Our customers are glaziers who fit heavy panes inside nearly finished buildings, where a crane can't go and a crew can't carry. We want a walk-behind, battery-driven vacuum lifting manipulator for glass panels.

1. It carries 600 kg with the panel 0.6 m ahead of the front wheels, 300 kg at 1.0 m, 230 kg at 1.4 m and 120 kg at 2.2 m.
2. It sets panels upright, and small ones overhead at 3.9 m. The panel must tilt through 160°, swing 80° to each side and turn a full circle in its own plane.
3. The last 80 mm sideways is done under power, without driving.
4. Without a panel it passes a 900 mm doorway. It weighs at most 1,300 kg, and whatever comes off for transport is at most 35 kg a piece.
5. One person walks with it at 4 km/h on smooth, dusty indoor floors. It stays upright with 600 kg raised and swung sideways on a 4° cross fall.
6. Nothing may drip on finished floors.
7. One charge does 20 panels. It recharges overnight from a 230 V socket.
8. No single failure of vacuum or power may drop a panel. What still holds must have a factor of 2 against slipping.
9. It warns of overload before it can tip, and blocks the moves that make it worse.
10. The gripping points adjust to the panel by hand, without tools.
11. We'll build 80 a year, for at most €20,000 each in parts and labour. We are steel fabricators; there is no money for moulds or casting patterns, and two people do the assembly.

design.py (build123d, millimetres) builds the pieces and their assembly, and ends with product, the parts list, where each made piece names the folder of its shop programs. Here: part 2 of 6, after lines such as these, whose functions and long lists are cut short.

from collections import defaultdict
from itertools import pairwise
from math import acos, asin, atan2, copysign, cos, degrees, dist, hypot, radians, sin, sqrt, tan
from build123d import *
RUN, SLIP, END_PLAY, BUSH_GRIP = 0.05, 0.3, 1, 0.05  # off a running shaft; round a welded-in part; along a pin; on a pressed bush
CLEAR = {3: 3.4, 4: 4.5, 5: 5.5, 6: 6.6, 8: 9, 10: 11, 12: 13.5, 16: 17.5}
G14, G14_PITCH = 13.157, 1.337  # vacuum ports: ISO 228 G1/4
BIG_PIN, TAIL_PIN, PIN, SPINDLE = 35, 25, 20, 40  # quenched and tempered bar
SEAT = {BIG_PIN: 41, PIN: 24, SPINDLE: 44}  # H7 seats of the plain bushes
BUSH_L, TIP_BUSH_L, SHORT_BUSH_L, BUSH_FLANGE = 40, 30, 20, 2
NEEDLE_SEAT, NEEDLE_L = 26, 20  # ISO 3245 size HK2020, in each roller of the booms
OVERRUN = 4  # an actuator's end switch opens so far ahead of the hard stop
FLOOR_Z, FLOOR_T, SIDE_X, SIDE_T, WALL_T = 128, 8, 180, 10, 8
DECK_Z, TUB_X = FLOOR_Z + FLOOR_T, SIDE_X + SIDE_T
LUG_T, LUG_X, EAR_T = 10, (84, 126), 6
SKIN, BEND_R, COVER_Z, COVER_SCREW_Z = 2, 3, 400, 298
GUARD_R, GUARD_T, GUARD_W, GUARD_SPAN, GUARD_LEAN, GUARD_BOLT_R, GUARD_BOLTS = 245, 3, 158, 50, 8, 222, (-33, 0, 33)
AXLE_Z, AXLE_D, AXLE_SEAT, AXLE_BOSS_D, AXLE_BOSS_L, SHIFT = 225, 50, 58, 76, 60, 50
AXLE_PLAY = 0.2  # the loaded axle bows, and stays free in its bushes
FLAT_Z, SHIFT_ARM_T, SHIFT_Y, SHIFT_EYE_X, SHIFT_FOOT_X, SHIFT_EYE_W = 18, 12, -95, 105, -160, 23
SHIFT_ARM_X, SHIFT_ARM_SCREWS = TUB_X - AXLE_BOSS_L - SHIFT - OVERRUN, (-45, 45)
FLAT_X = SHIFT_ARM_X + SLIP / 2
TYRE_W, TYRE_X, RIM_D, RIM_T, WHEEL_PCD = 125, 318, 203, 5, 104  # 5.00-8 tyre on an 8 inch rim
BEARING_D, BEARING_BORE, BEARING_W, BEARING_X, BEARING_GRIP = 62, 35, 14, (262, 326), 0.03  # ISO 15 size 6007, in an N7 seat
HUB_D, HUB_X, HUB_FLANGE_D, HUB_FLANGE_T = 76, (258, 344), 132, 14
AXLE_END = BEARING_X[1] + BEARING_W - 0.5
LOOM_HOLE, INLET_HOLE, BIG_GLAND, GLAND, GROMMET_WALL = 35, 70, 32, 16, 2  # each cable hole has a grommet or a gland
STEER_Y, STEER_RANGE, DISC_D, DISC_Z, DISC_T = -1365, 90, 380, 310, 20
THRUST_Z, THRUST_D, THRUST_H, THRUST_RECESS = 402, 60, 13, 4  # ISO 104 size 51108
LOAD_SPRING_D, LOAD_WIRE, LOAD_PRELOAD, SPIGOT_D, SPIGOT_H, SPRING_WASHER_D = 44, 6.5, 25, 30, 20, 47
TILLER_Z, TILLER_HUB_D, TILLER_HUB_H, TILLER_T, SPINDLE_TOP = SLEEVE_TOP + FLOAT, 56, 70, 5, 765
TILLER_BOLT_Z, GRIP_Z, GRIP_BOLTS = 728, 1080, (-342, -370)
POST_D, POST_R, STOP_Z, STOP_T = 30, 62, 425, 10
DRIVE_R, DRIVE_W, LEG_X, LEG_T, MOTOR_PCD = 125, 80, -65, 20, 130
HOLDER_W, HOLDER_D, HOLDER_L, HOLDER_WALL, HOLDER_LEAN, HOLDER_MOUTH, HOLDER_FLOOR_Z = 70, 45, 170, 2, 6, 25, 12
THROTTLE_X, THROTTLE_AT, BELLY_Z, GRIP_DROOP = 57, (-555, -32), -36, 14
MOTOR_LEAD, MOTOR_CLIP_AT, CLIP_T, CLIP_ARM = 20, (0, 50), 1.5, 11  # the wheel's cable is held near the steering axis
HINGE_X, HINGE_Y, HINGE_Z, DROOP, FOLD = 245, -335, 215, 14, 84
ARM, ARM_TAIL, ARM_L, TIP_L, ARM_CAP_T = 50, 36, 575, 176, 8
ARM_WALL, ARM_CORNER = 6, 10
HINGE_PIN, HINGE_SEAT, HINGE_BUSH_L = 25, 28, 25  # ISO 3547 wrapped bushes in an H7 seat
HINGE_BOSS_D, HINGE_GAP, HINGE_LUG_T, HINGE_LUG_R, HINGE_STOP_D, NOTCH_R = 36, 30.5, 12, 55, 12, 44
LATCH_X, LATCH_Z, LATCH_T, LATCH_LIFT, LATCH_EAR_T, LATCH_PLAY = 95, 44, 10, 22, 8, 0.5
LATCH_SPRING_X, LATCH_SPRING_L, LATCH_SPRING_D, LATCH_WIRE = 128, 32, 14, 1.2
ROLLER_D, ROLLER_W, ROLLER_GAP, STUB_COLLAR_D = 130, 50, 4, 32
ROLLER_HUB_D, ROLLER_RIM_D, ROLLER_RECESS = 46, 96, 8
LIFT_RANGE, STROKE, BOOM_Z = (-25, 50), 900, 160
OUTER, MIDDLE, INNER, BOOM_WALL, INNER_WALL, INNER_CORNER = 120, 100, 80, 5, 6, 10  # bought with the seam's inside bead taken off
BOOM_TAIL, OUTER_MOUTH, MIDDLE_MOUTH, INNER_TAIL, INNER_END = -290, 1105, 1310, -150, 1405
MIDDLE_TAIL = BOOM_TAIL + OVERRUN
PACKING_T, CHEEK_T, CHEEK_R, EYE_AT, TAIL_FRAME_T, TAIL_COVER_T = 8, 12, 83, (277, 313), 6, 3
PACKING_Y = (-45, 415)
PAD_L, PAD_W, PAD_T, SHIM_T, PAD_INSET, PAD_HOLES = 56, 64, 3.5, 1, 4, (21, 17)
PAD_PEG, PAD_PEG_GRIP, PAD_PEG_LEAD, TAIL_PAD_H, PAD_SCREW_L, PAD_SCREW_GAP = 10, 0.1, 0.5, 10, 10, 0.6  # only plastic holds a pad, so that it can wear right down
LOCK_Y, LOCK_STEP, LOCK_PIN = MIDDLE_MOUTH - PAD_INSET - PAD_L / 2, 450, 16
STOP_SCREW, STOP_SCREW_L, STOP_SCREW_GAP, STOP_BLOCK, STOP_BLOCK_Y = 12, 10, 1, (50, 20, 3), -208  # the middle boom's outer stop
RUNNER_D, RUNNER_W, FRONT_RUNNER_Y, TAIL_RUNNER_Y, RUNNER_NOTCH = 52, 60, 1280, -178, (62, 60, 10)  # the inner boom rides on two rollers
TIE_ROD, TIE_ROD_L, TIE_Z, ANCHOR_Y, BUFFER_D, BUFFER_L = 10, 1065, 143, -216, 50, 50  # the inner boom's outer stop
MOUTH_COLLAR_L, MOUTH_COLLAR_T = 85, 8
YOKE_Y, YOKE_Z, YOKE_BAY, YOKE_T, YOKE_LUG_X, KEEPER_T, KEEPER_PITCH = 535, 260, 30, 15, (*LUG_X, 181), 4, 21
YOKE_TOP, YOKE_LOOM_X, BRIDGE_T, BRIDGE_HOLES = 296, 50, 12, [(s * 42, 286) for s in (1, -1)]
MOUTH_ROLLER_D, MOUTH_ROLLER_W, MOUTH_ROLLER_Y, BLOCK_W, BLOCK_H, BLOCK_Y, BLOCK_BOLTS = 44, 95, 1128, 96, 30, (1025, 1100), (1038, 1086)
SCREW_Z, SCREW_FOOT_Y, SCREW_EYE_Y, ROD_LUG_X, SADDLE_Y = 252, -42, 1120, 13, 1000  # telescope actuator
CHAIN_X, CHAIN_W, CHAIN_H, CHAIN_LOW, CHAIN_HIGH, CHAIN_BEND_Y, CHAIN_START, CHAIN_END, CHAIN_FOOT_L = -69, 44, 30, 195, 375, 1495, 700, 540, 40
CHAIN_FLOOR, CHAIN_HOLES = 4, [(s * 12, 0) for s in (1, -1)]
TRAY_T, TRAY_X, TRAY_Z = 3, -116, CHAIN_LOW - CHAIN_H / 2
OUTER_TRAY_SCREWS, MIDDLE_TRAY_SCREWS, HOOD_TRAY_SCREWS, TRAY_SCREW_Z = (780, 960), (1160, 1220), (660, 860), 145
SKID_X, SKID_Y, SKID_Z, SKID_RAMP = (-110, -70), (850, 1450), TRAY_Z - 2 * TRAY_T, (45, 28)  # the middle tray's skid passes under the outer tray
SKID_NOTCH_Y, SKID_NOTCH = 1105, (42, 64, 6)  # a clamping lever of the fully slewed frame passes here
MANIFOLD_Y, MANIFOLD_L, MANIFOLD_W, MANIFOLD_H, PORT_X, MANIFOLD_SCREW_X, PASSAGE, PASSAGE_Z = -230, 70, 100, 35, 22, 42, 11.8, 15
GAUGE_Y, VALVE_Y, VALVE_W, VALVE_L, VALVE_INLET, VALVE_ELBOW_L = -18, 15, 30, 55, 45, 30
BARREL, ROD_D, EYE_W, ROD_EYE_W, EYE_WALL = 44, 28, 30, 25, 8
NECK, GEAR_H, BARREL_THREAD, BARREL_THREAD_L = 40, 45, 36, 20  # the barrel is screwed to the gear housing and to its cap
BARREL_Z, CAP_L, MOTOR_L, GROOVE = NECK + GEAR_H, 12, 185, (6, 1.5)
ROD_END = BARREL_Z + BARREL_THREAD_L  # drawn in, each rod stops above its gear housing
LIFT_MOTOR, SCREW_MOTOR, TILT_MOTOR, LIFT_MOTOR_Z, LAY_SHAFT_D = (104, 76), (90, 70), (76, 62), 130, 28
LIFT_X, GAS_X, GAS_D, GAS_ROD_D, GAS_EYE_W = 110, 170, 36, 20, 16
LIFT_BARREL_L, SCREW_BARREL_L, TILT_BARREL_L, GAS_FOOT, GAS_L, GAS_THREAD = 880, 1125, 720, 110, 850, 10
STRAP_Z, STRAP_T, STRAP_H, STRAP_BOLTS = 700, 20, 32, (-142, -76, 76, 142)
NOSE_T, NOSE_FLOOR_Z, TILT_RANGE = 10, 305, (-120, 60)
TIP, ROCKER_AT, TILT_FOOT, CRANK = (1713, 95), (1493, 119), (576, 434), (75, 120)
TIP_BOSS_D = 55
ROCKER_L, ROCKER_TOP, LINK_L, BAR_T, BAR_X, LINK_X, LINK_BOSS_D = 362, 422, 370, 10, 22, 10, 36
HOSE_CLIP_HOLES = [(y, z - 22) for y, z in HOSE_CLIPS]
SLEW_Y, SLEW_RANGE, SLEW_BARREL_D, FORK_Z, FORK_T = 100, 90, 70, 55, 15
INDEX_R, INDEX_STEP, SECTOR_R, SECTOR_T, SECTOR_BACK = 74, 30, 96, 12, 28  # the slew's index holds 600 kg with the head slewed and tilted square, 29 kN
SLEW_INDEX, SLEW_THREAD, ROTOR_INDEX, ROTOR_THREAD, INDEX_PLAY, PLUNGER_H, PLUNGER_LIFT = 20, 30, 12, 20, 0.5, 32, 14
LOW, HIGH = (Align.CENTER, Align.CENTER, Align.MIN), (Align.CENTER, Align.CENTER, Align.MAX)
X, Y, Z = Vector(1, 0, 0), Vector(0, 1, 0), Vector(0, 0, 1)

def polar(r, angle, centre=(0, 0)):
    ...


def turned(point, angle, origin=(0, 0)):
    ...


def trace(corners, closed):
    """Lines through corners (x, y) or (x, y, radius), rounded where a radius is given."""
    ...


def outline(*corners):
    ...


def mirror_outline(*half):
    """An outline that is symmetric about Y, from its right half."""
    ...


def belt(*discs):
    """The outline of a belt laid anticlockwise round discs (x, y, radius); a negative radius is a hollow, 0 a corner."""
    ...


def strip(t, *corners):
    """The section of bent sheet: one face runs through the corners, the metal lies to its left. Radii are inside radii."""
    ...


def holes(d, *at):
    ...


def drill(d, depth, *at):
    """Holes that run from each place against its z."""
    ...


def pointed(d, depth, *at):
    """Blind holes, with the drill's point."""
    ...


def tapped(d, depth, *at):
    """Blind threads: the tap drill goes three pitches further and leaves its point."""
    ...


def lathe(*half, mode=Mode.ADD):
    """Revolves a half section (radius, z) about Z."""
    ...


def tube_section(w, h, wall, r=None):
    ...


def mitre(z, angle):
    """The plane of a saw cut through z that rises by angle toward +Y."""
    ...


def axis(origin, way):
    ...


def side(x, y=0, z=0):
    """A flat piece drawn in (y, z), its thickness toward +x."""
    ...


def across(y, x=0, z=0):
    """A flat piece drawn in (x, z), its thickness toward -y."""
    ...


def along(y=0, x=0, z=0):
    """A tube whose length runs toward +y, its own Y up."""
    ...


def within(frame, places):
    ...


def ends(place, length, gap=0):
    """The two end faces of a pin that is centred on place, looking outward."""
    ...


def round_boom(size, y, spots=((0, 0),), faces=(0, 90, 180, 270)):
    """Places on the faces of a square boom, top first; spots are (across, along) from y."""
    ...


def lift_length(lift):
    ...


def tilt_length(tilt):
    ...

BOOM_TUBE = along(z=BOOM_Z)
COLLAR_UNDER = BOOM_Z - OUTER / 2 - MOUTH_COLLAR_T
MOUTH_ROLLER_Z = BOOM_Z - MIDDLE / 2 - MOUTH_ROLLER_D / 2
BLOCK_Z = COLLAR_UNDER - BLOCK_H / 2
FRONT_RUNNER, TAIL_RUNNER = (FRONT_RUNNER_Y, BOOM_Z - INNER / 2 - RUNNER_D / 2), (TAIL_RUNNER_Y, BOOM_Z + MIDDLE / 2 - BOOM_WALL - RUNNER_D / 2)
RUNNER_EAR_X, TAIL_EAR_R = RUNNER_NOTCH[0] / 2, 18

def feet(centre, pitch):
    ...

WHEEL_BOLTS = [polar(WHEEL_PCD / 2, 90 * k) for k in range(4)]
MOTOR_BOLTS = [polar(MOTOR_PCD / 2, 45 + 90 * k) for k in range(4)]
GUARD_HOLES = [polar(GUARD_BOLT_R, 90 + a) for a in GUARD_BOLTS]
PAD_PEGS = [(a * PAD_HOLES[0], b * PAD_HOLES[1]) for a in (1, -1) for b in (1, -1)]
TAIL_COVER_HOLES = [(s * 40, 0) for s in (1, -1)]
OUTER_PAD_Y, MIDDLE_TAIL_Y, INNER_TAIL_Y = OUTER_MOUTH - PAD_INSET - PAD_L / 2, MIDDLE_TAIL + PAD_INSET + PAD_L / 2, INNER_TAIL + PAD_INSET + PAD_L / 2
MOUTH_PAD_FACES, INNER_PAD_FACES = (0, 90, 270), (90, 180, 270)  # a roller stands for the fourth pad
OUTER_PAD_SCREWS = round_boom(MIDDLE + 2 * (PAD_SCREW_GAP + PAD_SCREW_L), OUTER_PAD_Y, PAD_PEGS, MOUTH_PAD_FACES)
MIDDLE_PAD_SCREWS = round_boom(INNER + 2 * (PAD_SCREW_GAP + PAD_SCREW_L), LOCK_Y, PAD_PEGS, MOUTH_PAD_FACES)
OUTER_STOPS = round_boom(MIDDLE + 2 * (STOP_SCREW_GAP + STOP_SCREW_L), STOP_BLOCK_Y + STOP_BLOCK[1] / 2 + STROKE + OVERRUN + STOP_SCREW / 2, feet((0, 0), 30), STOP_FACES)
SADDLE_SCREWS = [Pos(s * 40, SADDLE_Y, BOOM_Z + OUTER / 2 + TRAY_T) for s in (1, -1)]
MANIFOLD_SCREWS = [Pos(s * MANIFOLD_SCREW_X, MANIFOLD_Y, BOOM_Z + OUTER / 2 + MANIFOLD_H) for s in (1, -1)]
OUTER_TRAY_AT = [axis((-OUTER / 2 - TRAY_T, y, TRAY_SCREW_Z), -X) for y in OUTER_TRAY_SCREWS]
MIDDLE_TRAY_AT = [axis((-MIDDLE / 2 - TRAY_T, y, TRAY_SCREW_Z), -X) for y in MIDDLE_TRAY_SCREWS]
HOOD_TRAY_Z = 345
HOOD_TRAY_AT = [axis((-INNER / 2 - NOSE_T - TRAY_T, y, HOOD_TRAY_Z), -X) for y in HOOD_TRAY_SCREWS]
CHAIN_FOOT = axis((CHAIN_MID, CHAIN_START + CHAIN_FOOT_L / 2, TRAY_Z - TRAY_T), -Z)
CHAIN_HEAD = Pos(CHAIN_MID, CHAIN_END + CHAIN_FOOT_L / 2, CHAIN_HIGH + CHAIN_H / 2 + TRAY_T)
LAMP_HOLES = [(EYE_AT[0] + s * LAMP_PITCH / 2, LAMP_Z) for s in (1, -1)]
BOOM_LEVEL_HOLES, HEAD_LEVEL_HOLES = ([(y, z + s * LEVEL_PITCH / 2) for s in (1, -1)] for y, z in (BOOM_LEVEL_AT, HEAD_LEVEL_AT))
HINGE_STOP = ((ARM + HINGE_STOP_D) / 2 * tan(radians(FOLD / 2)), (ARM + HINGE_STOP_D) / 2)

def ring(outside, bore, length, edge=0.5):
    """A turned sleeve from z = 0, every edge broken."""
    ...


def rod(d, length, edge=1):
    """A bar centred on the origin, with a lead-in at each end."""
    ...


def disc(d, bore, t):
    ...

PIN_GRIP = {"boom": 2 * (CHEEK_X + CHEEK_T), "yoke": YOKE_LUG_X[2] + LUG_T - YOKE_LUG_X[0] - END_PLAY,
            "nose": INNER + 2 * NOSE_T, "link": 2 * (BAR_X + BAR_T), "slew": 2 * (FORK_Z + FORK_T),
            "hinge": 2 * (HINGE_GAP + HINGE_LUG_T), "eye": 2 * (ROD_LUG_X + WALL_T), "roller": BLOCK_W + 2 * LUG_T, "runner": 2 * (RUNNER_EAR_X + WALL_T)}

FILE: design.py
def make_mudguard():
    corner = (0, GUARD_R / cos(radians(GUARD_SPAN)))
    reach = GUARD_R * tan(radians(GUARD_SPAN)) + 30
    with BuildPart() as part:
        extrude(strip(GUARD_T, polar(reach, 180 + GUARD_SPAN, corner), (*corner, GUARD_R), polar(reach, -GUARD_SPAN, corner)), amount=GUARD_W)
        fillet(part.edges().group_by(Axis.Z)[-1].filter_by(lambda e: abs(e.length - GUARD_T) < 0.01), 25)
    return part.part


def make_mudguard_flange():
    with BuildPart() as part:
        with BuildSketch():
            Circle(GUARD_R)
            holes(2 * (GUARD_R - 40), (0, 0))
            add(mirror_outline((0, 0), polar(2 * GUARD_R, 45)), mode=Mode.INTERSECT)
            holes(CLEAR[6], *GUARD_HOLES)
        extrude(amount=GUARD_T)
    return part.part


# ================================================================ Front axle and wheels
def make_axle():
    r, journal = (AXLE_D - AXLE_PLAY) / 2, BEARING_BORE / 2
    half = [(journal - 1, AXLE_END), (journal, AXLE_END - 1), (journal, BEARING_X[0]), (r - 3, BEARING_X[0]), (r, BEARING_X[0] - 3)]
    with BuildPart() as part:
        lathe((0, AXLE_END), *half, *[(a, -b) for a, b in reversed(half)], (0, -AXLE_END))
        with Locations((0, FLAT_Z + 10, 0)):
            Box(AXLE_D, 20, 2 * FLAT_X, mode=Mode.SUBTRACT)
        tapped(10, 20, *ends(Pos(), 2 * AXLE_END), *[along(FLAT_Z, z=x) for x in SHIFT_ARM_SCREWS])
    return part.part


def make_shift_arm():  # behind the end switches, its ends stop the side shift against the axle bosses
    with BuildPart() as part:
        with BuildSketch():
            add(outline((-SHIFT_ARM_X, 20, 3), (-SHIFT_ARM_X, -20, 3), (-20, -70, 10), (SHIFT_EYE_X - 18, -70, 6), (SHIFT_EYE_X - 18, SHIFT_Y - 18, 16),
                        (SHIFT_EYE_X + 18, SHIFT_Y - 18, 16), (SHIFT_EYE_X + 18, -42, 10), (SHIFT_ARM_X, -42, 6), (SHIFT_ARM_X, 20, 3)))
            holes(CLEAR[10], *[(x, 0) for x in SHIFT_ARM_SCREWS])
            holes(12, (SHIFT_EYE_X, SHIFT_Y))
        extrude(amount=SHIFT_ARM_T)
    return part.part


def make_hub():
    (a, b), r, seat, flange = HUB_X, HUB_D / 2, (BEARING_D - BEARING_GRIP) / 2, HUB_FLANGE_D / 2
    near, far, back = BEARING_X[0] + BEARING_W, BEARING_X[1], TYRE_X - HUB_FLANGE_T
    with BuildPart() as part:
        lathe((seat + 1, a), (r - 1, a), (r, a + 1), (r, back), (flange - 1, back), (flange, back + 1), (flange, TYRE_X - 1), (flange - 1, TYRE_X), (r, TYRE_X),
              (r, b - 1), (r - 1, b), (seat + 1, b), (seat, b - 1), (seat, far), (seat - 3, far), (seat - 3, near), (seat, near), (seat, a + 1))
        drill(12, HUB_FLANGE_T, *[Pos(*p, TYRE_X) for p in WHEEL_BOLTS])
    return part.part


def make_bearing_spacer():
    return ring(43, BEARING_BORE + 0.5, BEARING_X[1] - BEARING_X[0] - BEARING_W)


def make_bearing_inner():
    return ring(44, BEARING_BORE, BEARING_W, 0.3)


def make_bearing_outer():
    with BuildPart() as part:
        add(ring(BEARING_D, 44.2, BEARING_W, 0))
        drill(55.6, 0.5, *ends(Pos(0, 0, BEARING_W / 2), BEARING_W))
    return part.part


def make_rim():
    r, w = RIM_D / 2, 46
    half = [(r - 3, w + 3, 4), (r + 12, w + 3, 4), (r + 14, w + 10), (r + 16, w + 10), (r + 15, w), (r, w)]
    with BuildPart() as part:
        lathe((HUB_D / 2 + 0.25, 0), (HUB_D / 2 + 0.25, RIM_T), (r - 28, RIM_T, 6), (r - 20, 14, 6), (r - 3, 14, 4), *half,
              *[(c[0], -c[1], *c[2:]) for c in reversed(half)], (r - 3, 9), (r - 18, 9), (r - 26, 0))
        drill(CLEAR[12], RIM_T, *[Pos(*p, RIM_T) for p in WHEEL_BOLTS])
        with Locations(Rot(0, 0, 45) * Pos(r - 2, 0, 26) * Rot(0, -65, 0)):
            Cylinder(4, 34, align=LOW)  # valve stem
    return part.part


def make_tyre():
    r, w = RIM_D / 2, TYRE_W / 2
    half = [(r, 46), (r + 15, 46), (r + 45, w, 50), (AXLE_Z - 25, w, 40), (AXLE_Z, w - 14, 18)]
    with BuildPart() as part:
        lathe(*half, *[(c[0], -c[1], *c[2:]) for c in reversed(half)])
        for z in (-30, -10, 10, 30):
            lathe((AXLE_Z - 6, z - 2), (AXLE_Z + 1, z - 3), (AXLE_Z + 1, z + 3), (AXLE_Z - 6, z + 2), mode=Mode.SUBTRACT)
    return part.part


# ================================================================ Steering and tiller
def make_steering_plate():
    with BuildPart() as part:
        with BuildSketch():
            Circle(DISC_D / 2)
            holes(SPINDLE + SLIP, (0, 0))
            holes(POST_D + SLIP, (0, -POST_R))
            holes(6, (MOTOR_CLIP_AT[0] + MOTOR_LEAD / 2 + CLIP_ARM, MOTOR_CLIP_AT[1]))
        extrude(amount=DISC_T)
    return part.part


def make_steering_spindle():
    """The spigot on top guides the overload spring and presses the switch."""
    r, spigot, top = (SPINDLE - RUN) / 2, SPIGOT_D / 2, SPINDLE_TOP + SPIGOT_H
    with BuildPart() as part:
        lathe((0, DISC_Z), (r - 1, DISC_Z), (r, DISC_Z + 1), (r, SPINDLE_TOP - 0.5), (r - 0.5, SPINDLE_TOP), (spigot, SPINDLE_TOP), (spigot, top - 1), (spigot - 1, top), (0, top))
        drill(10, 2 * SPINDLE, side(SPINDLE, 0, TILLER_BOLT_Z))
    return part.part


def make_spindle_collar():
    return ring(THRUST_D, SPINDLE + 0.2, THRUST_Z - DISC_Z - DISC_T, 1)


def make_steering_post():
    return rod(POST_D, STOP_Z + STOP_T - DISC_Z)


def make_wheel_leg():
    with BuildPart() as part:
        with BuildSketch():
            add(belt((0, 0, 88), (70, DISC_Z - DRIVE_R, 0), (-70, DISC_Z - DRIVE_R, 0)))
            holes(62, (0, 0))
            holes(CLEAR[10], *MOTOR_BOLTS)
        extrude(amount=LEG_T)
    return part.part


def make_leg_rib():
    with BuildPart() as part:
        extrude(outline((0, 0), (-70, 0), (-70, -12), (-12, -110), (0, -110)), amount=LUG_T)
    return part.part


def make_drive_motor():
    w = DRIVE_W / 2 + 0.2
    with BuildPart() as part:
        lathe((0, LEG_X - 6), (29.9, LEG_X - 6), (29.9, LEG_X), (82, LEG_X), (82, -w - 6), (95, -w - 6), (95, -w), (89.95, -w), (89.95, w), (95, w), (95, w + 6),
              (86, w + 6), (82, w + 30, 20), (60, 128, 6), (24, 128), (22, 133), (0, 133))
        drill(10, 18, *[axis((*p, LEG_X), -Z) for p in MOTOR_BOLTS])
        with Locations((0, 0, 128)), PolarLocations(42, 6):
            Cylinder(5, 4, align=LOW)
    return part.part


def make_drive_tyre():
    with BuildPart() as part:
        lathe((90, -DRIVE_W / 2), (DRIVE_R, -DRIVE_W / 2, 10), (DRIVE_R, DRIVE_W / 2, 10), (90, DRIVE_W / 2))
    return part.part


def make_thrust_lower():
    return ring(THRUST_D - 0.4, SPINDLE, THRUST_H - 4.5, 0.3)


def make_thrust_upper():
    return ring(THRUST_D, 42, 4.5, 0.3)


def make_tiller_hub():
    with BuildPart() as part:
        add(ring(TILLER_HUB_D, SPINDLE, TILLER_HUB_H, 1))
        drill(10, 2 * TILLER_HUB_D, side(TILLER_HUB_D, 0, TILLER_BOLT_Z - TILLER_Z))
    return part.part


TILLER_PORT_AT = (-75, TILLER_BOLT_Z)


def make_tiller_side():
    with BuildPart() as part:
        with BuildSketch():
            add(outline((25, 696, 5), (25, 760, 5), (-157, 760, 110), (-270, 1110, 12), (-385, 1110, 5), (-385, 1050, 5), (-316, 1050, 15), (-203, 696, 175)))
            holes(CLEAR[10], (0, TILLER_BOLT_Z))
            holes(CLEAR[8], *[(y, GRIP_Z) for y in GRIP_BOLTS])
            holes(GLAND, TILLER_PORT_AT)  # M16 x 1.5
        extrude(amount=TILLER_T)
    return part.part


def tiller_web(*path):
    with BuildPart() as part:
        extrude(Plane.YZ * strip(TRAY_T, *path), amount=TILLER_HUB_D / 2, both=True)
    return part.part


def make_tiller_back():
    return tiller_web((-308, 1038), (-200, 700, 168), (-32, 700))


def make_tiller_front():
    return tiller_web((-32, 756), (-160, 756, 114), (-272, 1103))


def make_holder():
    with BuildPart() as part:
        extrude(Pos(0, 0, -10) * tube_section(HOLDER_W, HOLDER_D, HOLDER_WALL), amount=HOLDER_L + 40)
        split(bisect_by=mitre(0, HOLDER_LEAN), keep=Keep.TOP)
        split(bisect_by=mitre(HOLDER_L, HOLDER_MOUTH), keep=Keep.BOTTOM)
    return part.part


def make_holder_floor():
    with BuildPart() as part:
        with BuildSketch():
            RectangleRounded(HOLDER_W - 2 * HOLDER_WALL, HOLDER_D - 2 * HOLDER_WALL, HOLDER_WALL + 0.5)
            holes(10, (0, 0))  # drain
        extrude(amount=SKIN)
    return part.part


def make_remote():
    with BuildPart() as part:
        Box(HOLDER_W - 5, HOLDER_D - 5, 200, align=LOW)
        fillet(part.edges(), 6)
        with Locations(*[across(-(HOLDER_D - 5) / 2, x, 175) for x in (-15, 15)]):
            Cylinder(7, 3, align=LOW)
        with Locations((0, 0, 200)):
            Cylinder(14, 12, align=LOW)  # stop button
    return part.part


def make_tiller_head():
    stations = [(-388, 60, 56, 0), (-440, 102, 66, 0), (-515, 108, 72, -16), (-568, 96, 66, BELLY_Z)]
    with BuildPart() as part:
        for y, w, h, z in stations:
            with BuildSketch(Plane(across(y, z=z))):
                RectangleRounded(w, h, 16)
        loft()
        with Locations((0, -358, 0)):
            Box(TILLER_HUB_D, 62, 50)
        with Locations(side(0, THROTTLE_AT[0] + 2, THROTTLE_AT[1])):
            Cylinder(14, 2 * THROTTLE_X)
        for s in (1, -1):
            loop = Pos(0, 0, -6) * Rot(0, s * GRIP_DROOP, 0) * trace([(s * 25, -425), (s * 150, -385, 40), (s * 200, -440, 32), (s * 125, -510, 50), (s * 35, -515)], False)
            sweep(Plane(loop @ 0, z_dir=loop % 0) * Face(Wire.make_circle(14)), loop)
        drill(CLEAR[8], 2 * TILLER_HUB_D, *[side(TILLER_HUB_D, y) for y in GRIP_BOLTS])
    return part.part


def make_belly_button():
    with BuildPart() as part:
        extrude(Plane.YZ * outline((-568, -44, 4), (-568, 34), (-593, 34, 6), (-625, 22, 12), (-621, -34, 25), (-593, -50, 10)), amount=46, both=True)
    return part.part


def make_throttle():
    with BuildPart() as part:
        with BuildSketch():
            add(belt((0, 0, 17), (-22, -32, 7)))
            add(belt((0, 0, 17), (-26, 26, 7)))
        extrude(amount=22)
    return part.part


# ================================================================ Stabilisers
def hinge_lug(z, top):
    root = (TUB_X - HINGE_X - z * sin(radians(DROOP))) / cos(radians(DROOP))
    with BuildPart() as part:
        with BuildSketch():
            add(belt((0, 0, HINGE_LUG_R), (root, HINGE_LUG_R, 0), (root, -HINGE_LUG_R, 0)))
            holes(HINGE_PIN, (0, 0))
            holes(HINGE_STOP_D + SLIP, HINGE_STOP)
            if top:
                with PolarLocations(NOTCH_R + 10, 2, -FOLD, 2 * FOLD):
                    Rectangle(20, LATCH_T + 0.6, mode=Mode.SUBTRACT)
        extrude(amount=HINGE_LUG_T)
    return part.part


def make_upper_hinge_lug():
    return hinge_lug(HINGE_GAP, True)


def make_lower_hinge_lug():
    return hinge_lug(-HINGE_GAP - HINGE_LUG_T, False)


def make_hinge_stop():
    return rod(HINGE_STOP_D, PIN_GRIP["hinge"])


EYE_ROD, EYE_BEND, EYE_LEG = 14, 21, 28


def make_lashing_eye():
    with BuildPart() as part:
        with BuildLine(Plane.XZ) as path:
            Line((-EYE_BEND, 0), (-EYE_BEND, EYE_LEG))
            ThreePointArc((-EYE_BEND, EYE_LEG), (0, EYE_LEG + EYE_BEND), (EYE_BEND, EYE_LEG))
            Line((EYE_BEND, EYE_LEG), (EYE_BEND, 0))
        with BuildSketch(), Locations((-EYE_BEND, 0)):
            Circle(EYE_ROD / 2)
        sweep(path=path.line)
    return part.part


def make_stabiliser_arm():
    with BuildPart() as part:
        extrude(Pos(0, 0, -ARM_TAIL) * tube_section(ARM, ARM, ARM_WALL, ARM_CORNER), amount=ARM_TAIL + ARM_L + 20)
        split(bisect_by=mitre(ARM_L, -DROOP / 2), keep=Keep.BOTTOM)
        drill(HINGE_BOSS_D + SLIP, ARM, along(ARM / 2))
        drill(4, 10, along(ARM / 2, z=LATCH_SPRING_X))
    return part.part


def make_stabiliser_tip():
    with BuildPart() as part:
        extrude(Pos(0, 0, TIP_L) * tube_section(ARM, ARM, ARM_WALL, ARM_CORNER), amount=-TIP_L - 20)
        split(bisect_by=mitre(0, DROOP / 2), keep=Keep.TOP)
    return part.part


def make_stabiliser_cap():
    with BuildPart() as part:
        with BuildSketch():
            RectangleRounded(ARM - 2, ARM - 2, ARM_CORNER)
            holes(PIN + SLIP, (0, 0))
        extrude(amount=ARM_CAP_T)
    return part.part


def make_hinge_boss():
    return ring(HINGE_BOSS_D, HINGE_SEAT, 2 * HINGE_GAP - END_PLAY)


STUB_L = ROLLER_GAP + ROLLER_W + END_PLAY


def make_stub_axle():
    r = (PIN - 0.2) / 2
    with BuildPart() as part:
        lathe((0, -ARM_CAP_T), (PIN / 2 - 1, -ARM_CAP_T), (PIN / 2, 1 - ARM_CAP_T), (PIN / 2, 0), (STUB_COLLAR_D / 2, 0), (STUB_COLLAR_D / 2, ROLLER_GAP), (r, ROLLER_GAP), (r, STUB_L - 1), (r - 1, STUB_L), (0, STUB_L))
        tapped(10, 20, Pos(0, 0, STUB_L))
    return part.part


def make_roller():
    r = ROLLER_D / 2
    with BuildPart() as part:
        lathe((PIN / 2 + 1, 0), (r, 0, 10), (r, ROLLER_W, 10), (PIN / 2 + 1, ROLLER_W), (PIN / 2, ROLLER_W - 1), (PIN / 2, 1))
        with Locations(Pos(0, 0, 0), Pos(0, 0, ROLLER_W - ROLLER_RECESS)):
            add(disc(ROLLER_RIM_D, ROLLER_HUB_D, ROLLER_RECESS), mode=Mode.SUBTRACT)
    return part.part


def make_latch_ear():
    """It reaches to the hinge lug, so that the latch's nose is held from the side."""
    front, floor = HINGE_LUG_R + 3 - LATCH_X, ARM / 2 - LATCH_Z
    with BuildPart() as part:
        with BuildSketch():
            add(belt((0, 0, 10), (front, -2, 0), (front, floor, 0), (16, floor, 0)))
            holes(CLEAR[6], (0, 0))
        extrude(amount=LATCH_EAR_T)
    return part.part


def make_latch():
    """Its nose lies in a notch of the hinge lug; a heel on each side of the pivot ends its travel on the arm."""
    nose, floor, spring, seat = NOTCH_R + 1.5 - LATCH_X, ARM / 2 - LATCH_Z, LATCH_SPRING_X - LATCH_X, ARM / 2 + LATCH_SPRING_L - LATCH_Z
    with BuildPart() as part:
        with BuildSketch():
            add(outline((nose, -3, 2), (nose, -12, 2), (-34, -12), (-30, floor), (-22, floor), (-12, -11, 6), (6, -11, 6), turned((10, floor), LATCH_LIFT), (19, seat),
                        (spring - 2.5, seat), (spring - 2.5, seat - 5), (spring + 2.5, seat - 5), (spring + 2.5, seat), (46, seat, 6), (74, 30, 8), (62, 46, 8), (0, 12, 20)))
            holes(6.2, (0, 0))
        extrude(amount=LATCH_T)
    return part.part


def make_latch_spring():
    return ring(LATCH_SPRING_D, LATCH_SPRING_D - 2 * LATCH_WIRE, LATCH_SPRING_L, 0)


# ================================================================ Booms
def make_outer_boom():
    with BuildPart() as part:
        extrude(Pos(0, 0, BOOM_TAIL) * tube_section(OUTER, OUTER, BOOM_WALL), amount=OUTER_MOUTH - BOOM_TAIL)
        drill(PAD_PEG, 15, *within(BOOM_TUBE, OUTER_PAD_SCREWS))  # M10
        drill(5, 15, *within(BOOM_TUBE, SADDLE_SCREWS + OUTER_TRAY_AT))
        drill(5, 15, *within(BOOM_TUBE, [p * Pos(0, 0, -MANIFOLD_H) for p in MANIFOLD_SCREWS]))
        drill(STOP_SCREW, 15, *within(BOOM_TUBE, OUTER_STOPS))
    return part.part


def make_middle_boom():
    width, length, r = RUNNER_NOTCH
    with BuildPart() as part:
        extrude(Pos(0, 0, MIDDLE_TAIL) * tube_section(MIDDLE, MIDDLE, BOOM_WALL), amount=MIDDLE_MOUTH - MIDDLE_TAIL)
        drill(PAD_PEG, 15, *within(BOOM_TUBE, MIDDLE_PAD_SCREWS))  # M10
        drill(PAD_PEG, 15, *within(BOOM_TUBE, round_boom(MIDDLE, MIDDLE_TAIL_Y, PAD_PEGS)))
        drill(5, 15, *within(BOOM_TUBE, MIDDLE_TRAY_AT))
        drill(LOCK_PIN + 0.5, MIDDLE, side(MIDDLE / 2, 0, LOCK_Y))
        with BuildSketch(Plane(across(-MIDDLE / 2, z=MIDDLE_MOUTH))):
            RectangleRounded(width, 2 * length, r)  # the front roller stands through the floor
        extrude(amount=-BOOM_WALL, mode=Mode.SUBTRACT)
    return part.part

def make_inner_boom():
    with BuildPart() as part:
        extrude(Pos(0, 0, INNER_TAIL) * tube_section(INNER, INNER, INNER_WALL, INNER_CORNER), amount=INNER_END - INNER_TAIL)
        drill(PAD_PEG, 15, *within(BOOM_TUBE, round_boom(INNER, INNER_TAIL_Y, PAD_PEGS, INNER_PAD_FACES)))
        drill(LOCK_PIN + 1.5, INNER, *[side(INNER / 2, 0, LOCK_Y - out) for out in range(0, STROKE + 1, LOCK_STEP)])
    return part.part


def make_stop_block():
    with BuildPart() as part:
        with BuildSketch():
            RectangleRounded(*STOP_BLOCK[:2], 2)
        extrude(amount=STOP_BLOCK[2])
    return part.part


def tube_plate(bore):
    """It is welded across a boom's bore; its cut corners let water out."""
    with BuildSketch() as plate:
        Rectangle(bore - SLIP, bore - SLIP)
        chamfer(plate.vertices(), 6)
    return plate.sketch


def make_anchor_plate():
    with BuildPart() as part:
        with BuildSketch():
            add(tube_plate(MIDDLE - 2 * BOOM_WALL))
            holes(CLEAR[TIE_ROD], (0, TIE_Z - BOOM_Z))
        extrude(amount=WALL_T)
    return part.part


KEYHOLE_D, KEYHOLE_Z = 32, 170


def make_tail_plate():  # the tie rod's washer goes in through the keyhole, and catches below it
    with BuildPart() as part:
        with BuildSketch():
            add(tube_plate(INNER - 2 * INNER_WALL))
            holes(KEYHOLE_D, (0, KEYHOLE_Z - BOOM_Z))
            with Locations((0, (TIE_Z + KEYHOLE_Z) / 2 - BOOM_Z)):
                SlotCenterToCenter(KEYHOLE_Z - TIE_Z + 4, TIE_ROD + 2, rotation=90, mode=Mode.SUBTRACT)
        extrude(amount=WALL_T)
    return part.part


def make_diaphragm():  # one at each end of the nose plates' lap keeps the tube square under a slewed pane
    with BuildPart() as part:
        extrude(tube_plate(INNER - 2 * INNER_WALL), amount=WALL_T)
    return part.part


def make_tail_ear():
    (y, z), r = TAIL_RUNNER, TAIL_EAR_R
    with BuildPart() as part:
        with BuildSketch():
            add(outline((INNER_TAIL, z - 34), (INNER_TAIL, z + 16), (y - r, z + 16, 8), (y - r, z - r, 10)))
            holes(PIN, TAIL_RUNNER)
        extrude(amount=WALL_T)
        drill(4, r, axis((y - r, z, WALL_T / 2), -X))
    return part.part


def make_extension_roller():
    return ring(RUNNER_D, NEEDLE_SEAT, RUNNER_W, 1)


def pad_blank(t):
    with BuildPart() as part:
        with BuildSketch():
            RectangleRounded(PAD_W, PAD_L, 2)
            holes(PAD_PEG + 0.5, *PAD_PEGS)
            holes(LOCK_PIN + 3, (0, 0))
        extrude(amount=t)
    return part.part


def make_mouth_pad():  # four nylon screws pass right through it, whatever its shim; each is run in to the sliding boom and backed off
    return pad_blank(PAD_T)


def make_pad_shim():
    return pad_blank(SHIM_T)


def make_tail_pad():  # its running face lies on z = 0; its pegs are pressed into the boom's wall, and the boom round it keeps them there
    with BuildPart() as part:
        with BuildSketch():
            RectangleRounded(PAD_W, PAD_L, 2)
        extrude(amount=PAD_T)
        with Locations(*PAD_PEGS):
            Cylinder((PAD_PEG + PAD_PEG_GRIP) / 2, TAIL_PAD_H, align=LOW)
        chamfer(part.edges().group_by(Axis.Z)[-1], PAD_PEG_LEAD)
    return part.part


def make_mouth_collar():
    """One of four plates round the outer boom's mouth; each laps the edge of the next."""
    with BuildPart() as part:
        with BuildSketch():
            with Locations((-OUTER / 2, OUTER_MOUTH - OUTER_PAD_Y)):
                Rectangle(OUTER + MOUTH_COLLAR_T, MOUTH_COLLAR_L, align=(Align.MIN, Align.MAX))
            holes(PAD_PEG + 3, *PAD_PEGS)
        extrude(amount=MOUTH_COLLAR_T)
    return part.part


def make_cheek():
    top = BOOM_Z + OUTER / 2 + 12
    with BuildPart() as part:
        with BuildSketch():
            add(belt((0, 0, CHEEK_R), (220, 250, 255), (474, top - 20, 0), (365, top, -20), (*EYE_AT, 50), (190, top, -20), (20, top, -20), (SCREW_FOOT_Y, SCREW_Z, 28)))
            holes(BIG_PIN, (0, 0))
            holes(TAIL_PIN, (SCREW_FOOT_Y, SCREW_Z))
            holes(52, EYE_AT)  # lifting eye
            holes(70, (108, 20))
            holes(50, (196, 45))
            holes(36, (271, 61))
            holes(6, (0, 2 * KEEPER_PITCH))
            holes(5, *LAMP_HOLES)
            holes(CLEAR[5], *BOOM_LEVEL_HOLES)
        extrude(amount=CHEEK_T)
    return part.part


def make_packing():  # as high as the boom, so that its seams to boom and cheek are reached from above and below
    with BuildPart() as part:
        with BuildSketch():
            RectangleRounded(PACKING_Y[1] - PACKING_Y[0], OUTER, 5)
        extrude(amount=PACKING_T)
    return part.part


def make_tail_frame():  # the middle boom's inner stop
    with BuildPart() as part:
        with BuildSketch():
            RectangleRounded(OUTER, OUTER, 2 * BOOM_WALL)
            RectangleRounded(56, 80, 10, mode=Mode.SUBTRACT)
            holes(5, *TAIL_COVER_HOLES)
        extrude(amount=TAIL_FRAME_T)
    return part.part


def make_tail_cover():
    with BuildPart() as part:
        with BuildSketch():
            RectangleRounded(OUTER + 6, OUTER + 2, 8)
            holes(CLEAR[5], *TAIL_COVER_HOLES)
        extrude(amount=TAIL_COVER_T)
    return part.part


def make_yoke_plate():
    top, under = BOOM_Z + OUTER / 2, YOKE_Z - 22
    with BuildPart() as part:
        with BuildSketch():
            add(mirror_outline((OUTER / 2, top), (OUTER / 2, 120), (72, 120), (84, under, 10), (210, under, 4), (210, YOKE_Z + 24, 6), (65, YOKE_TOP, 10)))
            with Locations((0, SCREW_Z + BARREL / 2 + 2)):  # the barrel's window is open down to the boom
                RectangleRounded(BARREL + 4, 2 * BARREL, 6, align=(Align.CENTER, Align.MAX), mode=Mode.SUBTRACT)
            with Locations((-YOKE_LOOM_X, SCREW_Z)):
                SlotOverall(44, 22, rotation=90, mode=Mode.SUBTRACT)  # hoses and cables pass here
            holes(6, *BRIDGE_HOLES)
        extrude(amount=YOKE_T)
    return part.part


def make_yoke_bridge():
    """It holds the telescope's barrel down in the yoke's window."""
    under = SCREW_Z + BARREL / 2
    with BuildPart() as part:
        with BuildSketch():
            add(mirror_outline((62, under, 2), (62, YOKE_TOP, 4), (44, YOKE_TOP + 24, 4)))
            holes(CLEAR[6], *BRIDGE_HOLES)
        extrude(amount=BRIDGE_T)
    return part.part


def make_yoke_lug():
    with BuildPart() as part:
        with BuildSketch():
            Rectangle(2 * YOKE_BAY, 44)
            holes(PIN, (0, 0))
            holes(6, (KEEPER_PITCH, 0))
        extrude(amount=LUG_T)
    return part.part


def make_roller_block():
    with BuildPart() as part:
        Box(BLOCK_Y[1] - BLOCK_Y[0], BLOCK_H, BLOCK_W)
        for y in BLOCK_BOLTS:
            tapped(12, 22, *ends(Pos(y - sum(BLOCK_Y) / 2, 0), BLOCK_W))
    return part.part


def make_roller_ear():
    rear, nose, crown = BLOCK_Y[0] - 5, MOUTH_ROLLER_Y + 21, MOUTH_ROLLER_Z + 19
    with BuildPart() as part:
        with BuildSketch():
            add(outline((rear, COLLAR_UNDER), (rear, BLOCK_Z - 17, 8), (1065, 45, 20), (nose, 45, 18), (nose, crown, 12), (OUTER_MOUTH + 4, crown, 3), (OUTER_MOUTH + 2, COLLAR_UNDER)))
            holes(PIN, (MOUTH_ROLLER_Y, MOUTH_ROLLER_Z))
            holes(CLEAR[12], *[(y, BLOCK_Z) for y in BLOCK_BOLTS])
        extrude(amount=LUG_T)
    return part.part


def make_mouth_roller():
    return ring(MOUTH_ROLLER_D, NEEDLE_SEAT, MOUTH_ROLLER_W, 1)


def make_rod_lug():
    top = BOOM_Z + MIDDLE / 2
    with BuildPart() as part:
        with BuildSketch():
            add(belt((SCREW_EYE_Y, SCREW_Z, 20), (1150, top + 10, -10), (1160, top, 0), (1245, top, 0), (1190, 220, 52)))
            holes(PIN, (SCREW_EYE_Y, SCREW_Z))
        extrude(amount=WALL_T)
    return part.part


def make_hook_lug():  # its front carries the inner boom's roller
    under = BOOM_Z - MIDDLE / 2
    with BuildPart() as part:
        with BuildSketch():
            add(belt((1222, 53, 26), (1264, 58, -14), (FRONT_RUNNER_Y + 2, 92, 20), (FRONT_RUNNER_Y + 24, under, 0), (1170, under, 0)))
            holes(17, (1222, 53))
            holes(PIN, FRONT_RUNNER)
        extrude(amount=WALL_T)
    return part.part


def make_saddle():
    base, top, x = BOOM_Z + OUTER / 2, SCREW_Z + BARREL / 2, BARREL / 2 + 0.5
    with BuildPart() as part:
        section = strip(TRAY_T, (-50, base), (-x, base, BEND_R), (-x, top, BEND_R), (x, top, BEND_R), (x, base, BEND_R), (50, base))
        extrude(across(SADDLE_Y) * section, amount=15, both=True)
        drill(CLEAR[5], 10, *SADDLE_SCREWS)
    return part.part


def tray(face, shelf, start, end):
    """A shelf with a lip for the energy chain's lower run, and a flange for the boom's side."""
    with BuildPart() as part:
        section = strip(TRAY_T, (face, TRAY_SCREW_Z - 15), (face, shelf, BEND_R), (TRAY_X, shelf, BEND_R), (TRAY_X, shelf + 22))
        extrude(across(end) * section, amount=end - start, dir=-Y)
    return part.part


def make_outer_tray():
    with BuildPart() as part:
        add(tray(-OUTER / 2, TRAY_Z, CHAIN_START - 5, OUTER_MOUTH - MOUTH_COLLAR_L - 5))
        drill(CLEAR[5], 10, *OUTER_TRAY_AT, *[CHAIN_FOOT * Pos(*p) for p in CHAIN_HOLES])
    return part.part


def make_middle_tray():
    with BuildPart() as part:
        add(tray(-MIDDLE / 2, SKID_Z - TRAY_T, 1145, SKID_Y[1] - 5))
        with Locations((-MIDDLE / 2, 1245, TRAY_Z)):
            Box(20, 300, 100, align=(Align.MAX, Align.MIN, Align.CENTER), mode=Mode.SUBTRACT)
        drill(CLEAR[5], 10, *MIDDLE_TRAY_AT)
    return part.part


def make_tray_skid():
    """It carries the chain's bend over the whole stroke; its ramps pick up the sagging lower run."""
    (rear, front), (run, drop) = SKID_Y, SKID_RAMP
    with BuildPart() as part:
        section = strip(TRAY_T, (front + run, SKID_Z - drop), (front, SKID_Z, BEND_R), (rear, SKID_Z, BEND_R), (rear - run, SKID_Z - drop))
        extrude(side(SKID_X[0]) * section, amount=SKID_X[1] - SKID_X[0], dir=X)
        with BuildSketch(Plane.XY.offset(SKID_Z)), Locations((SKID_X[0], SKID_NOTCH_Y)):
            RectangleRounded(*SKID_NOTCH)
        extrude(amount=-TRAY_T, mode=Mode.SUBTRACT)
    return part.part


def make_chain_hood():
    face, top = -INNER / 2 - NOSE_T - TRAY_T, CHAIN_HIGH + CHAIN_H / 2
    with BuildPart() as part:
        section = strip(TRAY_T, (TRAY_X, top - 22), (TRAY_X, top, BEND_R), (face, top, BEND_R), (face, HOOD_TRAY_Z - 12))
        extrude(across(900) * section, amount=905 - CHAIN_END, dir=-Y)
        drill(CLEAR[6], 10, *HOOD_TRAY_AT)
        drill(CLEAR[5], 10, *[CHAIN_HEAD * Pos(*p) for p in CHAIN_HOLES])
    return part.part


def make_chain_foot():
    """An end link of the energy chain, open toward -Z."""
    with BuildPart() as part:
        Box(CHAIN_W, CHAIN_FOOT_L, CHAIN_H, align=HIGH)
        with Locations((0, 0, -CHAIN_FLOOR)):
            Box(CHAIN_W - 6, CHAIN_FOOT_L, CHAIN_H, align=HIGH, mode=Mode.SUBTRACT)
        drill(CLEAR[5], CHAIN_FLOOR, *[Pos(*p) for p in CHAIN_HOLES])
    return part.part


PASSAGES = [port for s in (1, -1) for port in (  # each with the depth of its passage
    (along(MANIFOLD_L / 2, s * PORT_X, PASSAGE_Z), MANIFOLD_L / 2 - GAUGE_Y + 8),
    (axis((s * MANIFOLD_W / 2, VALVE_Y, PASSAGE_Z), X * s), MANIFOLD_W / 2 - PORT_X),
    *[(Pos(s * PORT_X, y, MANIFOLD_H), MANIFOLD_H - PASSAGE_Z) for y in (GAUGE_Y, VALVE_Y)])]


def make_manifold():
    """One passage a circuit, with G1/4 ports: its valve at the side, its hose to the cups in front, its gauge and alarm switch on top."""
    with BuildPart() as part:
        Box(MANIFOLD_W, MANIFOLD_L, MANIFOLD_H, align=LOW)
        for port, depth in PASSAGES:
            pointed(PASSAGE, depth, port)
            drill(G14, 11, port)
        drill(CLEAR[5], MANIFOLD_H, *[Pos(*p, MANIFOLD_H) for p in feet((0, 0), 2 * MANIFOLD_SCREW_X)])
    return part.part


def make_lock_pin():  # without its two locking balls
    with BuildPart() as part:
        lathe((0, -MIDDLE - 12), (6, -MIDDLE - 12), (LOCK_PIN / 2, -MIDDLE - 9), (LOCK_PIN / 2, 0), (13, 0), (13, 6), (9, 10), (9, 22), (16, 26, 2), (16, 34, 3), (0, 34))
    return part.part


# ================================================================ Actuators
def actuator_foot(bore, *front):
    """Rear eye and gear housing; the rod leaves along Z, and the housing reaches round the discs that lie toward +Y."""
    with BuildPart() as part:
        extrude(Plane.YZ * belt((0, 0, bore / 2 + EYE_WALL), (BARREL / 2 - 4, NECK, 0), (4 - BARREL / 2, NECK, 0)), amount=EYE_W / 2, both=True)
        extrude(Pos(0, 0, NECK) * belt((15, -15, 9), *front, (-15, -15, 9)), amount=GEAR_H)
        chamfer(part.faces().filter_by(Plane.XY).sort_by(Axis.Z)[0].outer_wire().edges(), 4)
        with Locations((0, 0, BARREL_Z)):
            Cylinder(BARREL_THREAD / 2, BARREL_THREAD_L, align=LOW)
        drill(bore, EYE_W, side(EYE_W / 2))
    return part.part


def motor_cover(d, offset, start):
    """A drop in section, with its flat back to the barrel, and a boss for the cable."""
    back = BARREL / 2 + 5
    with BuildPart() as part:
        extrude(Pos(0, 0, start) * belt((back - 6, back, 4), (0, offset + 2, d / 2 - 3), (6 - back, back, 4)), amount=MOTOR_L)
        fillet(part.edges().group_by(Axis.Z)[-1], 3)
        with Locations((0, offset, start + MOTOR_L)):
            Cone(9, 6, 20, align=LOW)
    return part.part


def actuator_drive(bore, motor_d, offset):
    with BuildPart() as part:
        add(actuator_foot(bore, (0, offset, motor_d / 2)))
        add(motor_cover(motor_d, offset, BARREL_Z))
    return part.part


def barrel_section(size, bore):
    with BuildSketch() as section:
        RectangleRounded(size, size, 8)
        holes(bore + 0.1, (0, 0))
    return section.sketch


def actuator_barrel(end):
    with BuildPart() as part:
        with BuildSketch(Plane.XY.offset(BARREL_Z)):
            add(barrel_section(BARREL, ROD_D))
            with Locations(*feet((0, 0), BARREL)):
                Rectangle(2 * GROOVE[1], GROOVE[0], mode=Mode.SUBTRACT)
        extrude(amount=end - CAP_L - BARREL_Z)
        drill(BARREL_THREAD, BARREL_THREAD_L, axis((0, 0, BARREL_Z), -Z), Pos(0, 0, end - CAP_L))
    return part.part


def make_barrel_cap():
    """It guides and wipes the rod; its outer face lies on z = 0."""
    with BuildPart() as part:
        extrude(barrel_section(BARREL + 1, ROD_D), amount=-CAP_L)
        chamfer(part.faces().sort_by(Axis.Z)[-1].outer_wire().edges(), 2)
        with Locations((0, 0, -CAP_L - BARREL_THREAD_L)):
            add(disc(BARREL_THREAD, ROD_D + 0.1, BARREL_THREAD_L))
    return part.part


def actuator_rod(length, bore, d=ROD_D, eye_w=ROD_EYE_W, eye_r=16):
    """The eye is at the origin, and the rod runs back along -Z."""
    with BuildPart() as part:
        with Locations((0, 0, -eye_r - 8)):
            Cylinder(d / 2, length - eye_r - 8, align=HIGH)
        extrude(Plane.YZ * belt((0, 0, eye_r), (-d / 3, -eye_r - 10, 0), (d / 3, -eye_r - 10, 0)), amount=eye_w / 2, both=True)
        drill(bore, eye_w, side(eye_w / 2))
    return part.part


def make_lift_drive():  # the motor stands above the covers, and a shaft in a neck comes down from it to the gears at the foot
    (d, offset), shaft = LIFT_MOTOR, (BARREL + LAY_SHAFT_D) / 2 + 2
    with BuildPart() as part:
        with Locations((0, offset, LIFT_MOTOR_Z)):
            Cylinder(d / 2, GEAR_H, align=LOW)
        chamfer(part.edges().sort_by(Axis.Z)[0], 10)
        add(motor_cover(d, offset, LIFT_MOTOR_Z + GEAR_H))
        with Locations((0, shaft, BARREL_Z)):
            Cylinder(LAY_SHAFT_D / 2, LIFT_MOTOR_Z + GEAR_H / 2 - BARREL_Z, align=LOW)
        add(actuator_foot(PIN, (15, 15, 9), (0, shaft, LAY_SHAFT_D / 2 + 1), (-15, 15, 9)))
    return part.part


def make_lift_barrel():
    return actuator_barrel(LIFT_BARREL_L)


def make_lift_rod():
    return actuator_rod(lift_length(LIFT_RANGE[0]) - ROD_END - OVERRUN, PIN, eye_w=EYE_W + 1)


def make_screw_drive():
    return actuator_drive(TAIL_PIN, *SCREW_MOTOR)


def make_screw_barrel():
    return actuator_barrel(SCREW_BARREL_L)


def make_screw_rod():
    return actuator_rod(SCREW_EYE_Y - SCREW_FOOT_Y - ROD_END - OVERRUN, PIN)


def make_tilt_drive():
    return actuator_drive(TAIL_PIN, *TILT_MOTOR)


def make_tilt_barrel():
    return actuator_barrel(TILT_BARREL_L)


def make_tilt_rod():
    return actuator_rod(tilt_length(TILT_RANGE[1]) - ROD_END, PIN)


def make_gas_eye():
    with BuildPart() as part:
        lathe((0, 20), (7, 20), (7, GAS_FOOT - 30), (10, GAS_FOOT - 25), (10, GAS_FOOT), (0, GAS_FOOT))
        extrude(Plane.YZ * belt((0, 0, 16), (13, GAS_FOOT - 32, 0), (-13, GAS_FOOT - 32, 0)), amount=GAS_EYE_W / 2, both=True)
        drill(GAS_THREAD, 2 * GAS_THREAD, Pos(0, 0, GAS_FOOT))
        drill(PIN, GAS_EYE_W, side(GAS_EYE_W / 2))
    return part.part


def make_gas_cylinder():
    stud, bore = GAS_FOOT - 1.5 * GAS_THREAD, GAS_ROD_D / 2 + 0.05
    with BuildPart() as part:
        lathe((0, stud), (GAS_THREAD / 2, stud), (GAS_THREAD / 2, GAS_FOOT), (GAS_D / 2, GAS_FOOT, 5), (GAS_D / 2, GAS_L, 3), (bore, GAS_L), (bore, GAS_FOOT + 8), (0, GAS_FOOT + 8))
    return part.part


def make_gas_rod():
    closed = lift_length(LIFT_RANGE[0])
    sleeve = GAS_L + 2 * OVERRUN - closed
    with BuildPart() as part:
        add(actuator_rod(closed - GAS_FOOT - 8 - OVERRUN, PIN, GAS_ROD_D, GAS_EYE_W))
        lathe((0, sleeve), (13, sleeve), (13, -36), (GAS_ROD_D / 2, -28), (0, -28))
    return part.part


def make_strap():
    """One half of the clamp that ties both actuators and both gas springs."""
    with BuildPart() as part:
        with BuildSketch():
            add(mirror_outline((202, 1), (202, 22, 3), (190, STRAP_H, 5), (66, STRAP_H, 5), (50, 14, 10)))
            with Locations(*feet((0, 0), 2 * LIFT_X)):
                RectangleRounded(BARREL, BARREL, 8, mode=Mode.SUBTRACT)
            holes(GAS_D, *feet((0, 0), 2 * GAS_X))
        extrude(amount=STRAP_T)
        drill(CLEAR[6], STRAP_H, *[along(STRAP_H, x, STRAP_T / 2) for x in STRAP_BOLTS])
    return part.part


SHIFT_BARREL_L = 185


def make_shift_actuator():
    with BuildPart() as part:
        extrude(Pos(0, 0, 24) * barrel_section(36, 20), amount=SHIFT_BARREL_L - 24)
        extrude(Plane.YZ * belt((0, 0, 15), (15, 24, 0), (-15, 24, 0)), amount=SHIFT_EYE_W / 2, both=True)
        with Locations((0, 0, 24)):
            Box(36, 34, 6, align=LOW)
        extrude(Pos(0, 0, 24) * belt((16, 0, 16), (46, 0, 26)), amount=5)
        with Locations((46, 0, 24)):
            Cylinder(25, 125, align=LOW)
        drill(12.2, SHIFT_EYE_W, side(SHIFT_EYE_W / 2))
    return part.part


def make_shift_rod():
    return actuator_rod(SHIFT_EYE_X - SHIFT_FOOT_X - SHIFT - OVERRUN - 30, 12.2, 20, SHIFT_EYE_W, 13)


# ================================================================ Nose and tilt linkage
def make_nose_plate():
    with BuildPart() as part:
        with BuildSketch():
            add(belt((580, NOSE_FLOOR_Z + 40, 40), (1185, NOSE_FLOOR_Z - 20, -20), (1285, 240, 20), (MIDDLE_MOUTH, 218, 0), (MIDDLE_MOUTH, 100, 0), (1295, 0, 28),
                     (1425, 62, -25), (*ROCKER_AT, 42), (1565, 55, -42), (1660, 112, 60), (*TIP, 43), (1650, 160, 30), (1636, 218, -22), (1582, 208, 28),
                     (1310, 110, 264), (635, 400, -20), (*TILT_FOOT, 37)))
            holes(BIG_PIN, TIP)
            holes(PIN, ROCKER_AT)
            holes(TAIL_PIN, TILT_FOOT)
            holes(12, (1295, 0), (1348, 255))
            holes(6, *[(y, HOOD_TRAY_Z) for y in HOOD_TRAY_SCREWS])
            holes(5, *HOSE_CLIP_HOLES)
        extrude(amount=NOSE_T)
    return part.part


def make_nose_floor():
    with BuildPart() as part:
        with BuildSketch():
            Rectangle(INNER, 580)
            holes(12, (0, 270), (0, -270))  # drains
        extrude(amount=EAR_T)
    return part.part


def make_nose_web():
    with BuildPart() as part:
        with BuildSketch():
            Rectangle(INNER, 135, align=(Align.CENTER, Align.MIN))
        extrude(amount=EAR_T)
    return part.part


NOSE_BOSS_L, LINK_BOSS_L = INNER - END_PLAY, 2 * BAR_X - END_PLAY


def make_nose_boss():
    return ring(LINK_BOSS_D, SEAT[PIN], NOSE_BOSS_L)


def make_tip_boss():
    return ring(TIP_BOSS_D, SEAT[BIG_PIN], NOSE_BOSS_L)


def make_link_boss():
    return ring(LINK_BOSS_D, SEAT[PIN], LINK_BOSS_L)


def make_rocker_bar():
    with BuildPart() as part:
        with BuildSketch():
            add(belt((0, 0, 34), (ROCKER_TOP, 0, 22)))
            holes(LINK_BOSS_D + SLIP, (0, 0))
            holes(PIN, (ROCKER_L, 0), (ROCKER_TOP, 0))
        extrude(amount=BAR_T)
    return part.part


def make_link_plate():
    with BuildPart() as part:
        with BuildSketch():
            SlotArc(Edge.make_three_point_arc((0, 0), (LINK_L / 2, -28), (LINK_L, 0)), 56)
            holes(LINK_BOSS_D + SLIP, (0, 0), (LINK_L, 0))
        extrude(amount=BAR_T)
    return part.part


def make_bracket_plate():
    front = SLEW_Y - sqrt((SLEW_BARREL_D / 2) ** 2 - BAR_X**2)
    with BuildPart() as part:
        with BuildSketch():
            add(belt((0, 0, 38), (front, -38, 0), (front, 40, 0), (62, 66, -16), (*CRANK, 25)))
            holes(TIP_BOSS_D + SLIP, (0, 0))
            holes(PIN, CRANK)
            holes(CLEAR[5], *HEAD_LEVEL_HOLES)
        extrude(amount=BAR_T)
    return part.part


# ================================================================ Slew fork and rotation
SLEW_BARREL_L = 2 * (FORK_Z - BUSH_FLANGE) - END_PLAY
SECTOR_Z = SLEW_BARREL_L / 2 - SECTOR_T


def make_slew_barrel():
    return ring(SLEW_BARREL_D, SEAT[BIG_PIN], SLEW_BARREL_L, 1)


def make_slew_sector():
    with BuildPart() as part:
        with BuildSketch():
            Circle(SECTOR_R)
            split(bisect_by=Plane.XZ.offset(SECTOR_BACK), keep=Keep.BOTTOM)
            holes(SLEW_BARREL_D, (0, 0))
            Rectangle(SLEW_BARREL_D, SECTOR_R, align=(Align.CENTER, Align.MAX), mode=Mode.SUBTRACT)
            holes(SLEW_INDEX + INDEX_PLAY, *[polar(INDEX_R, a) for a in range(90 - SLEW_RANGE, 91 + SLEW_RANGE, INDEX_STEP)])
        extrude(amount=SECTOR_T)
    return part.part
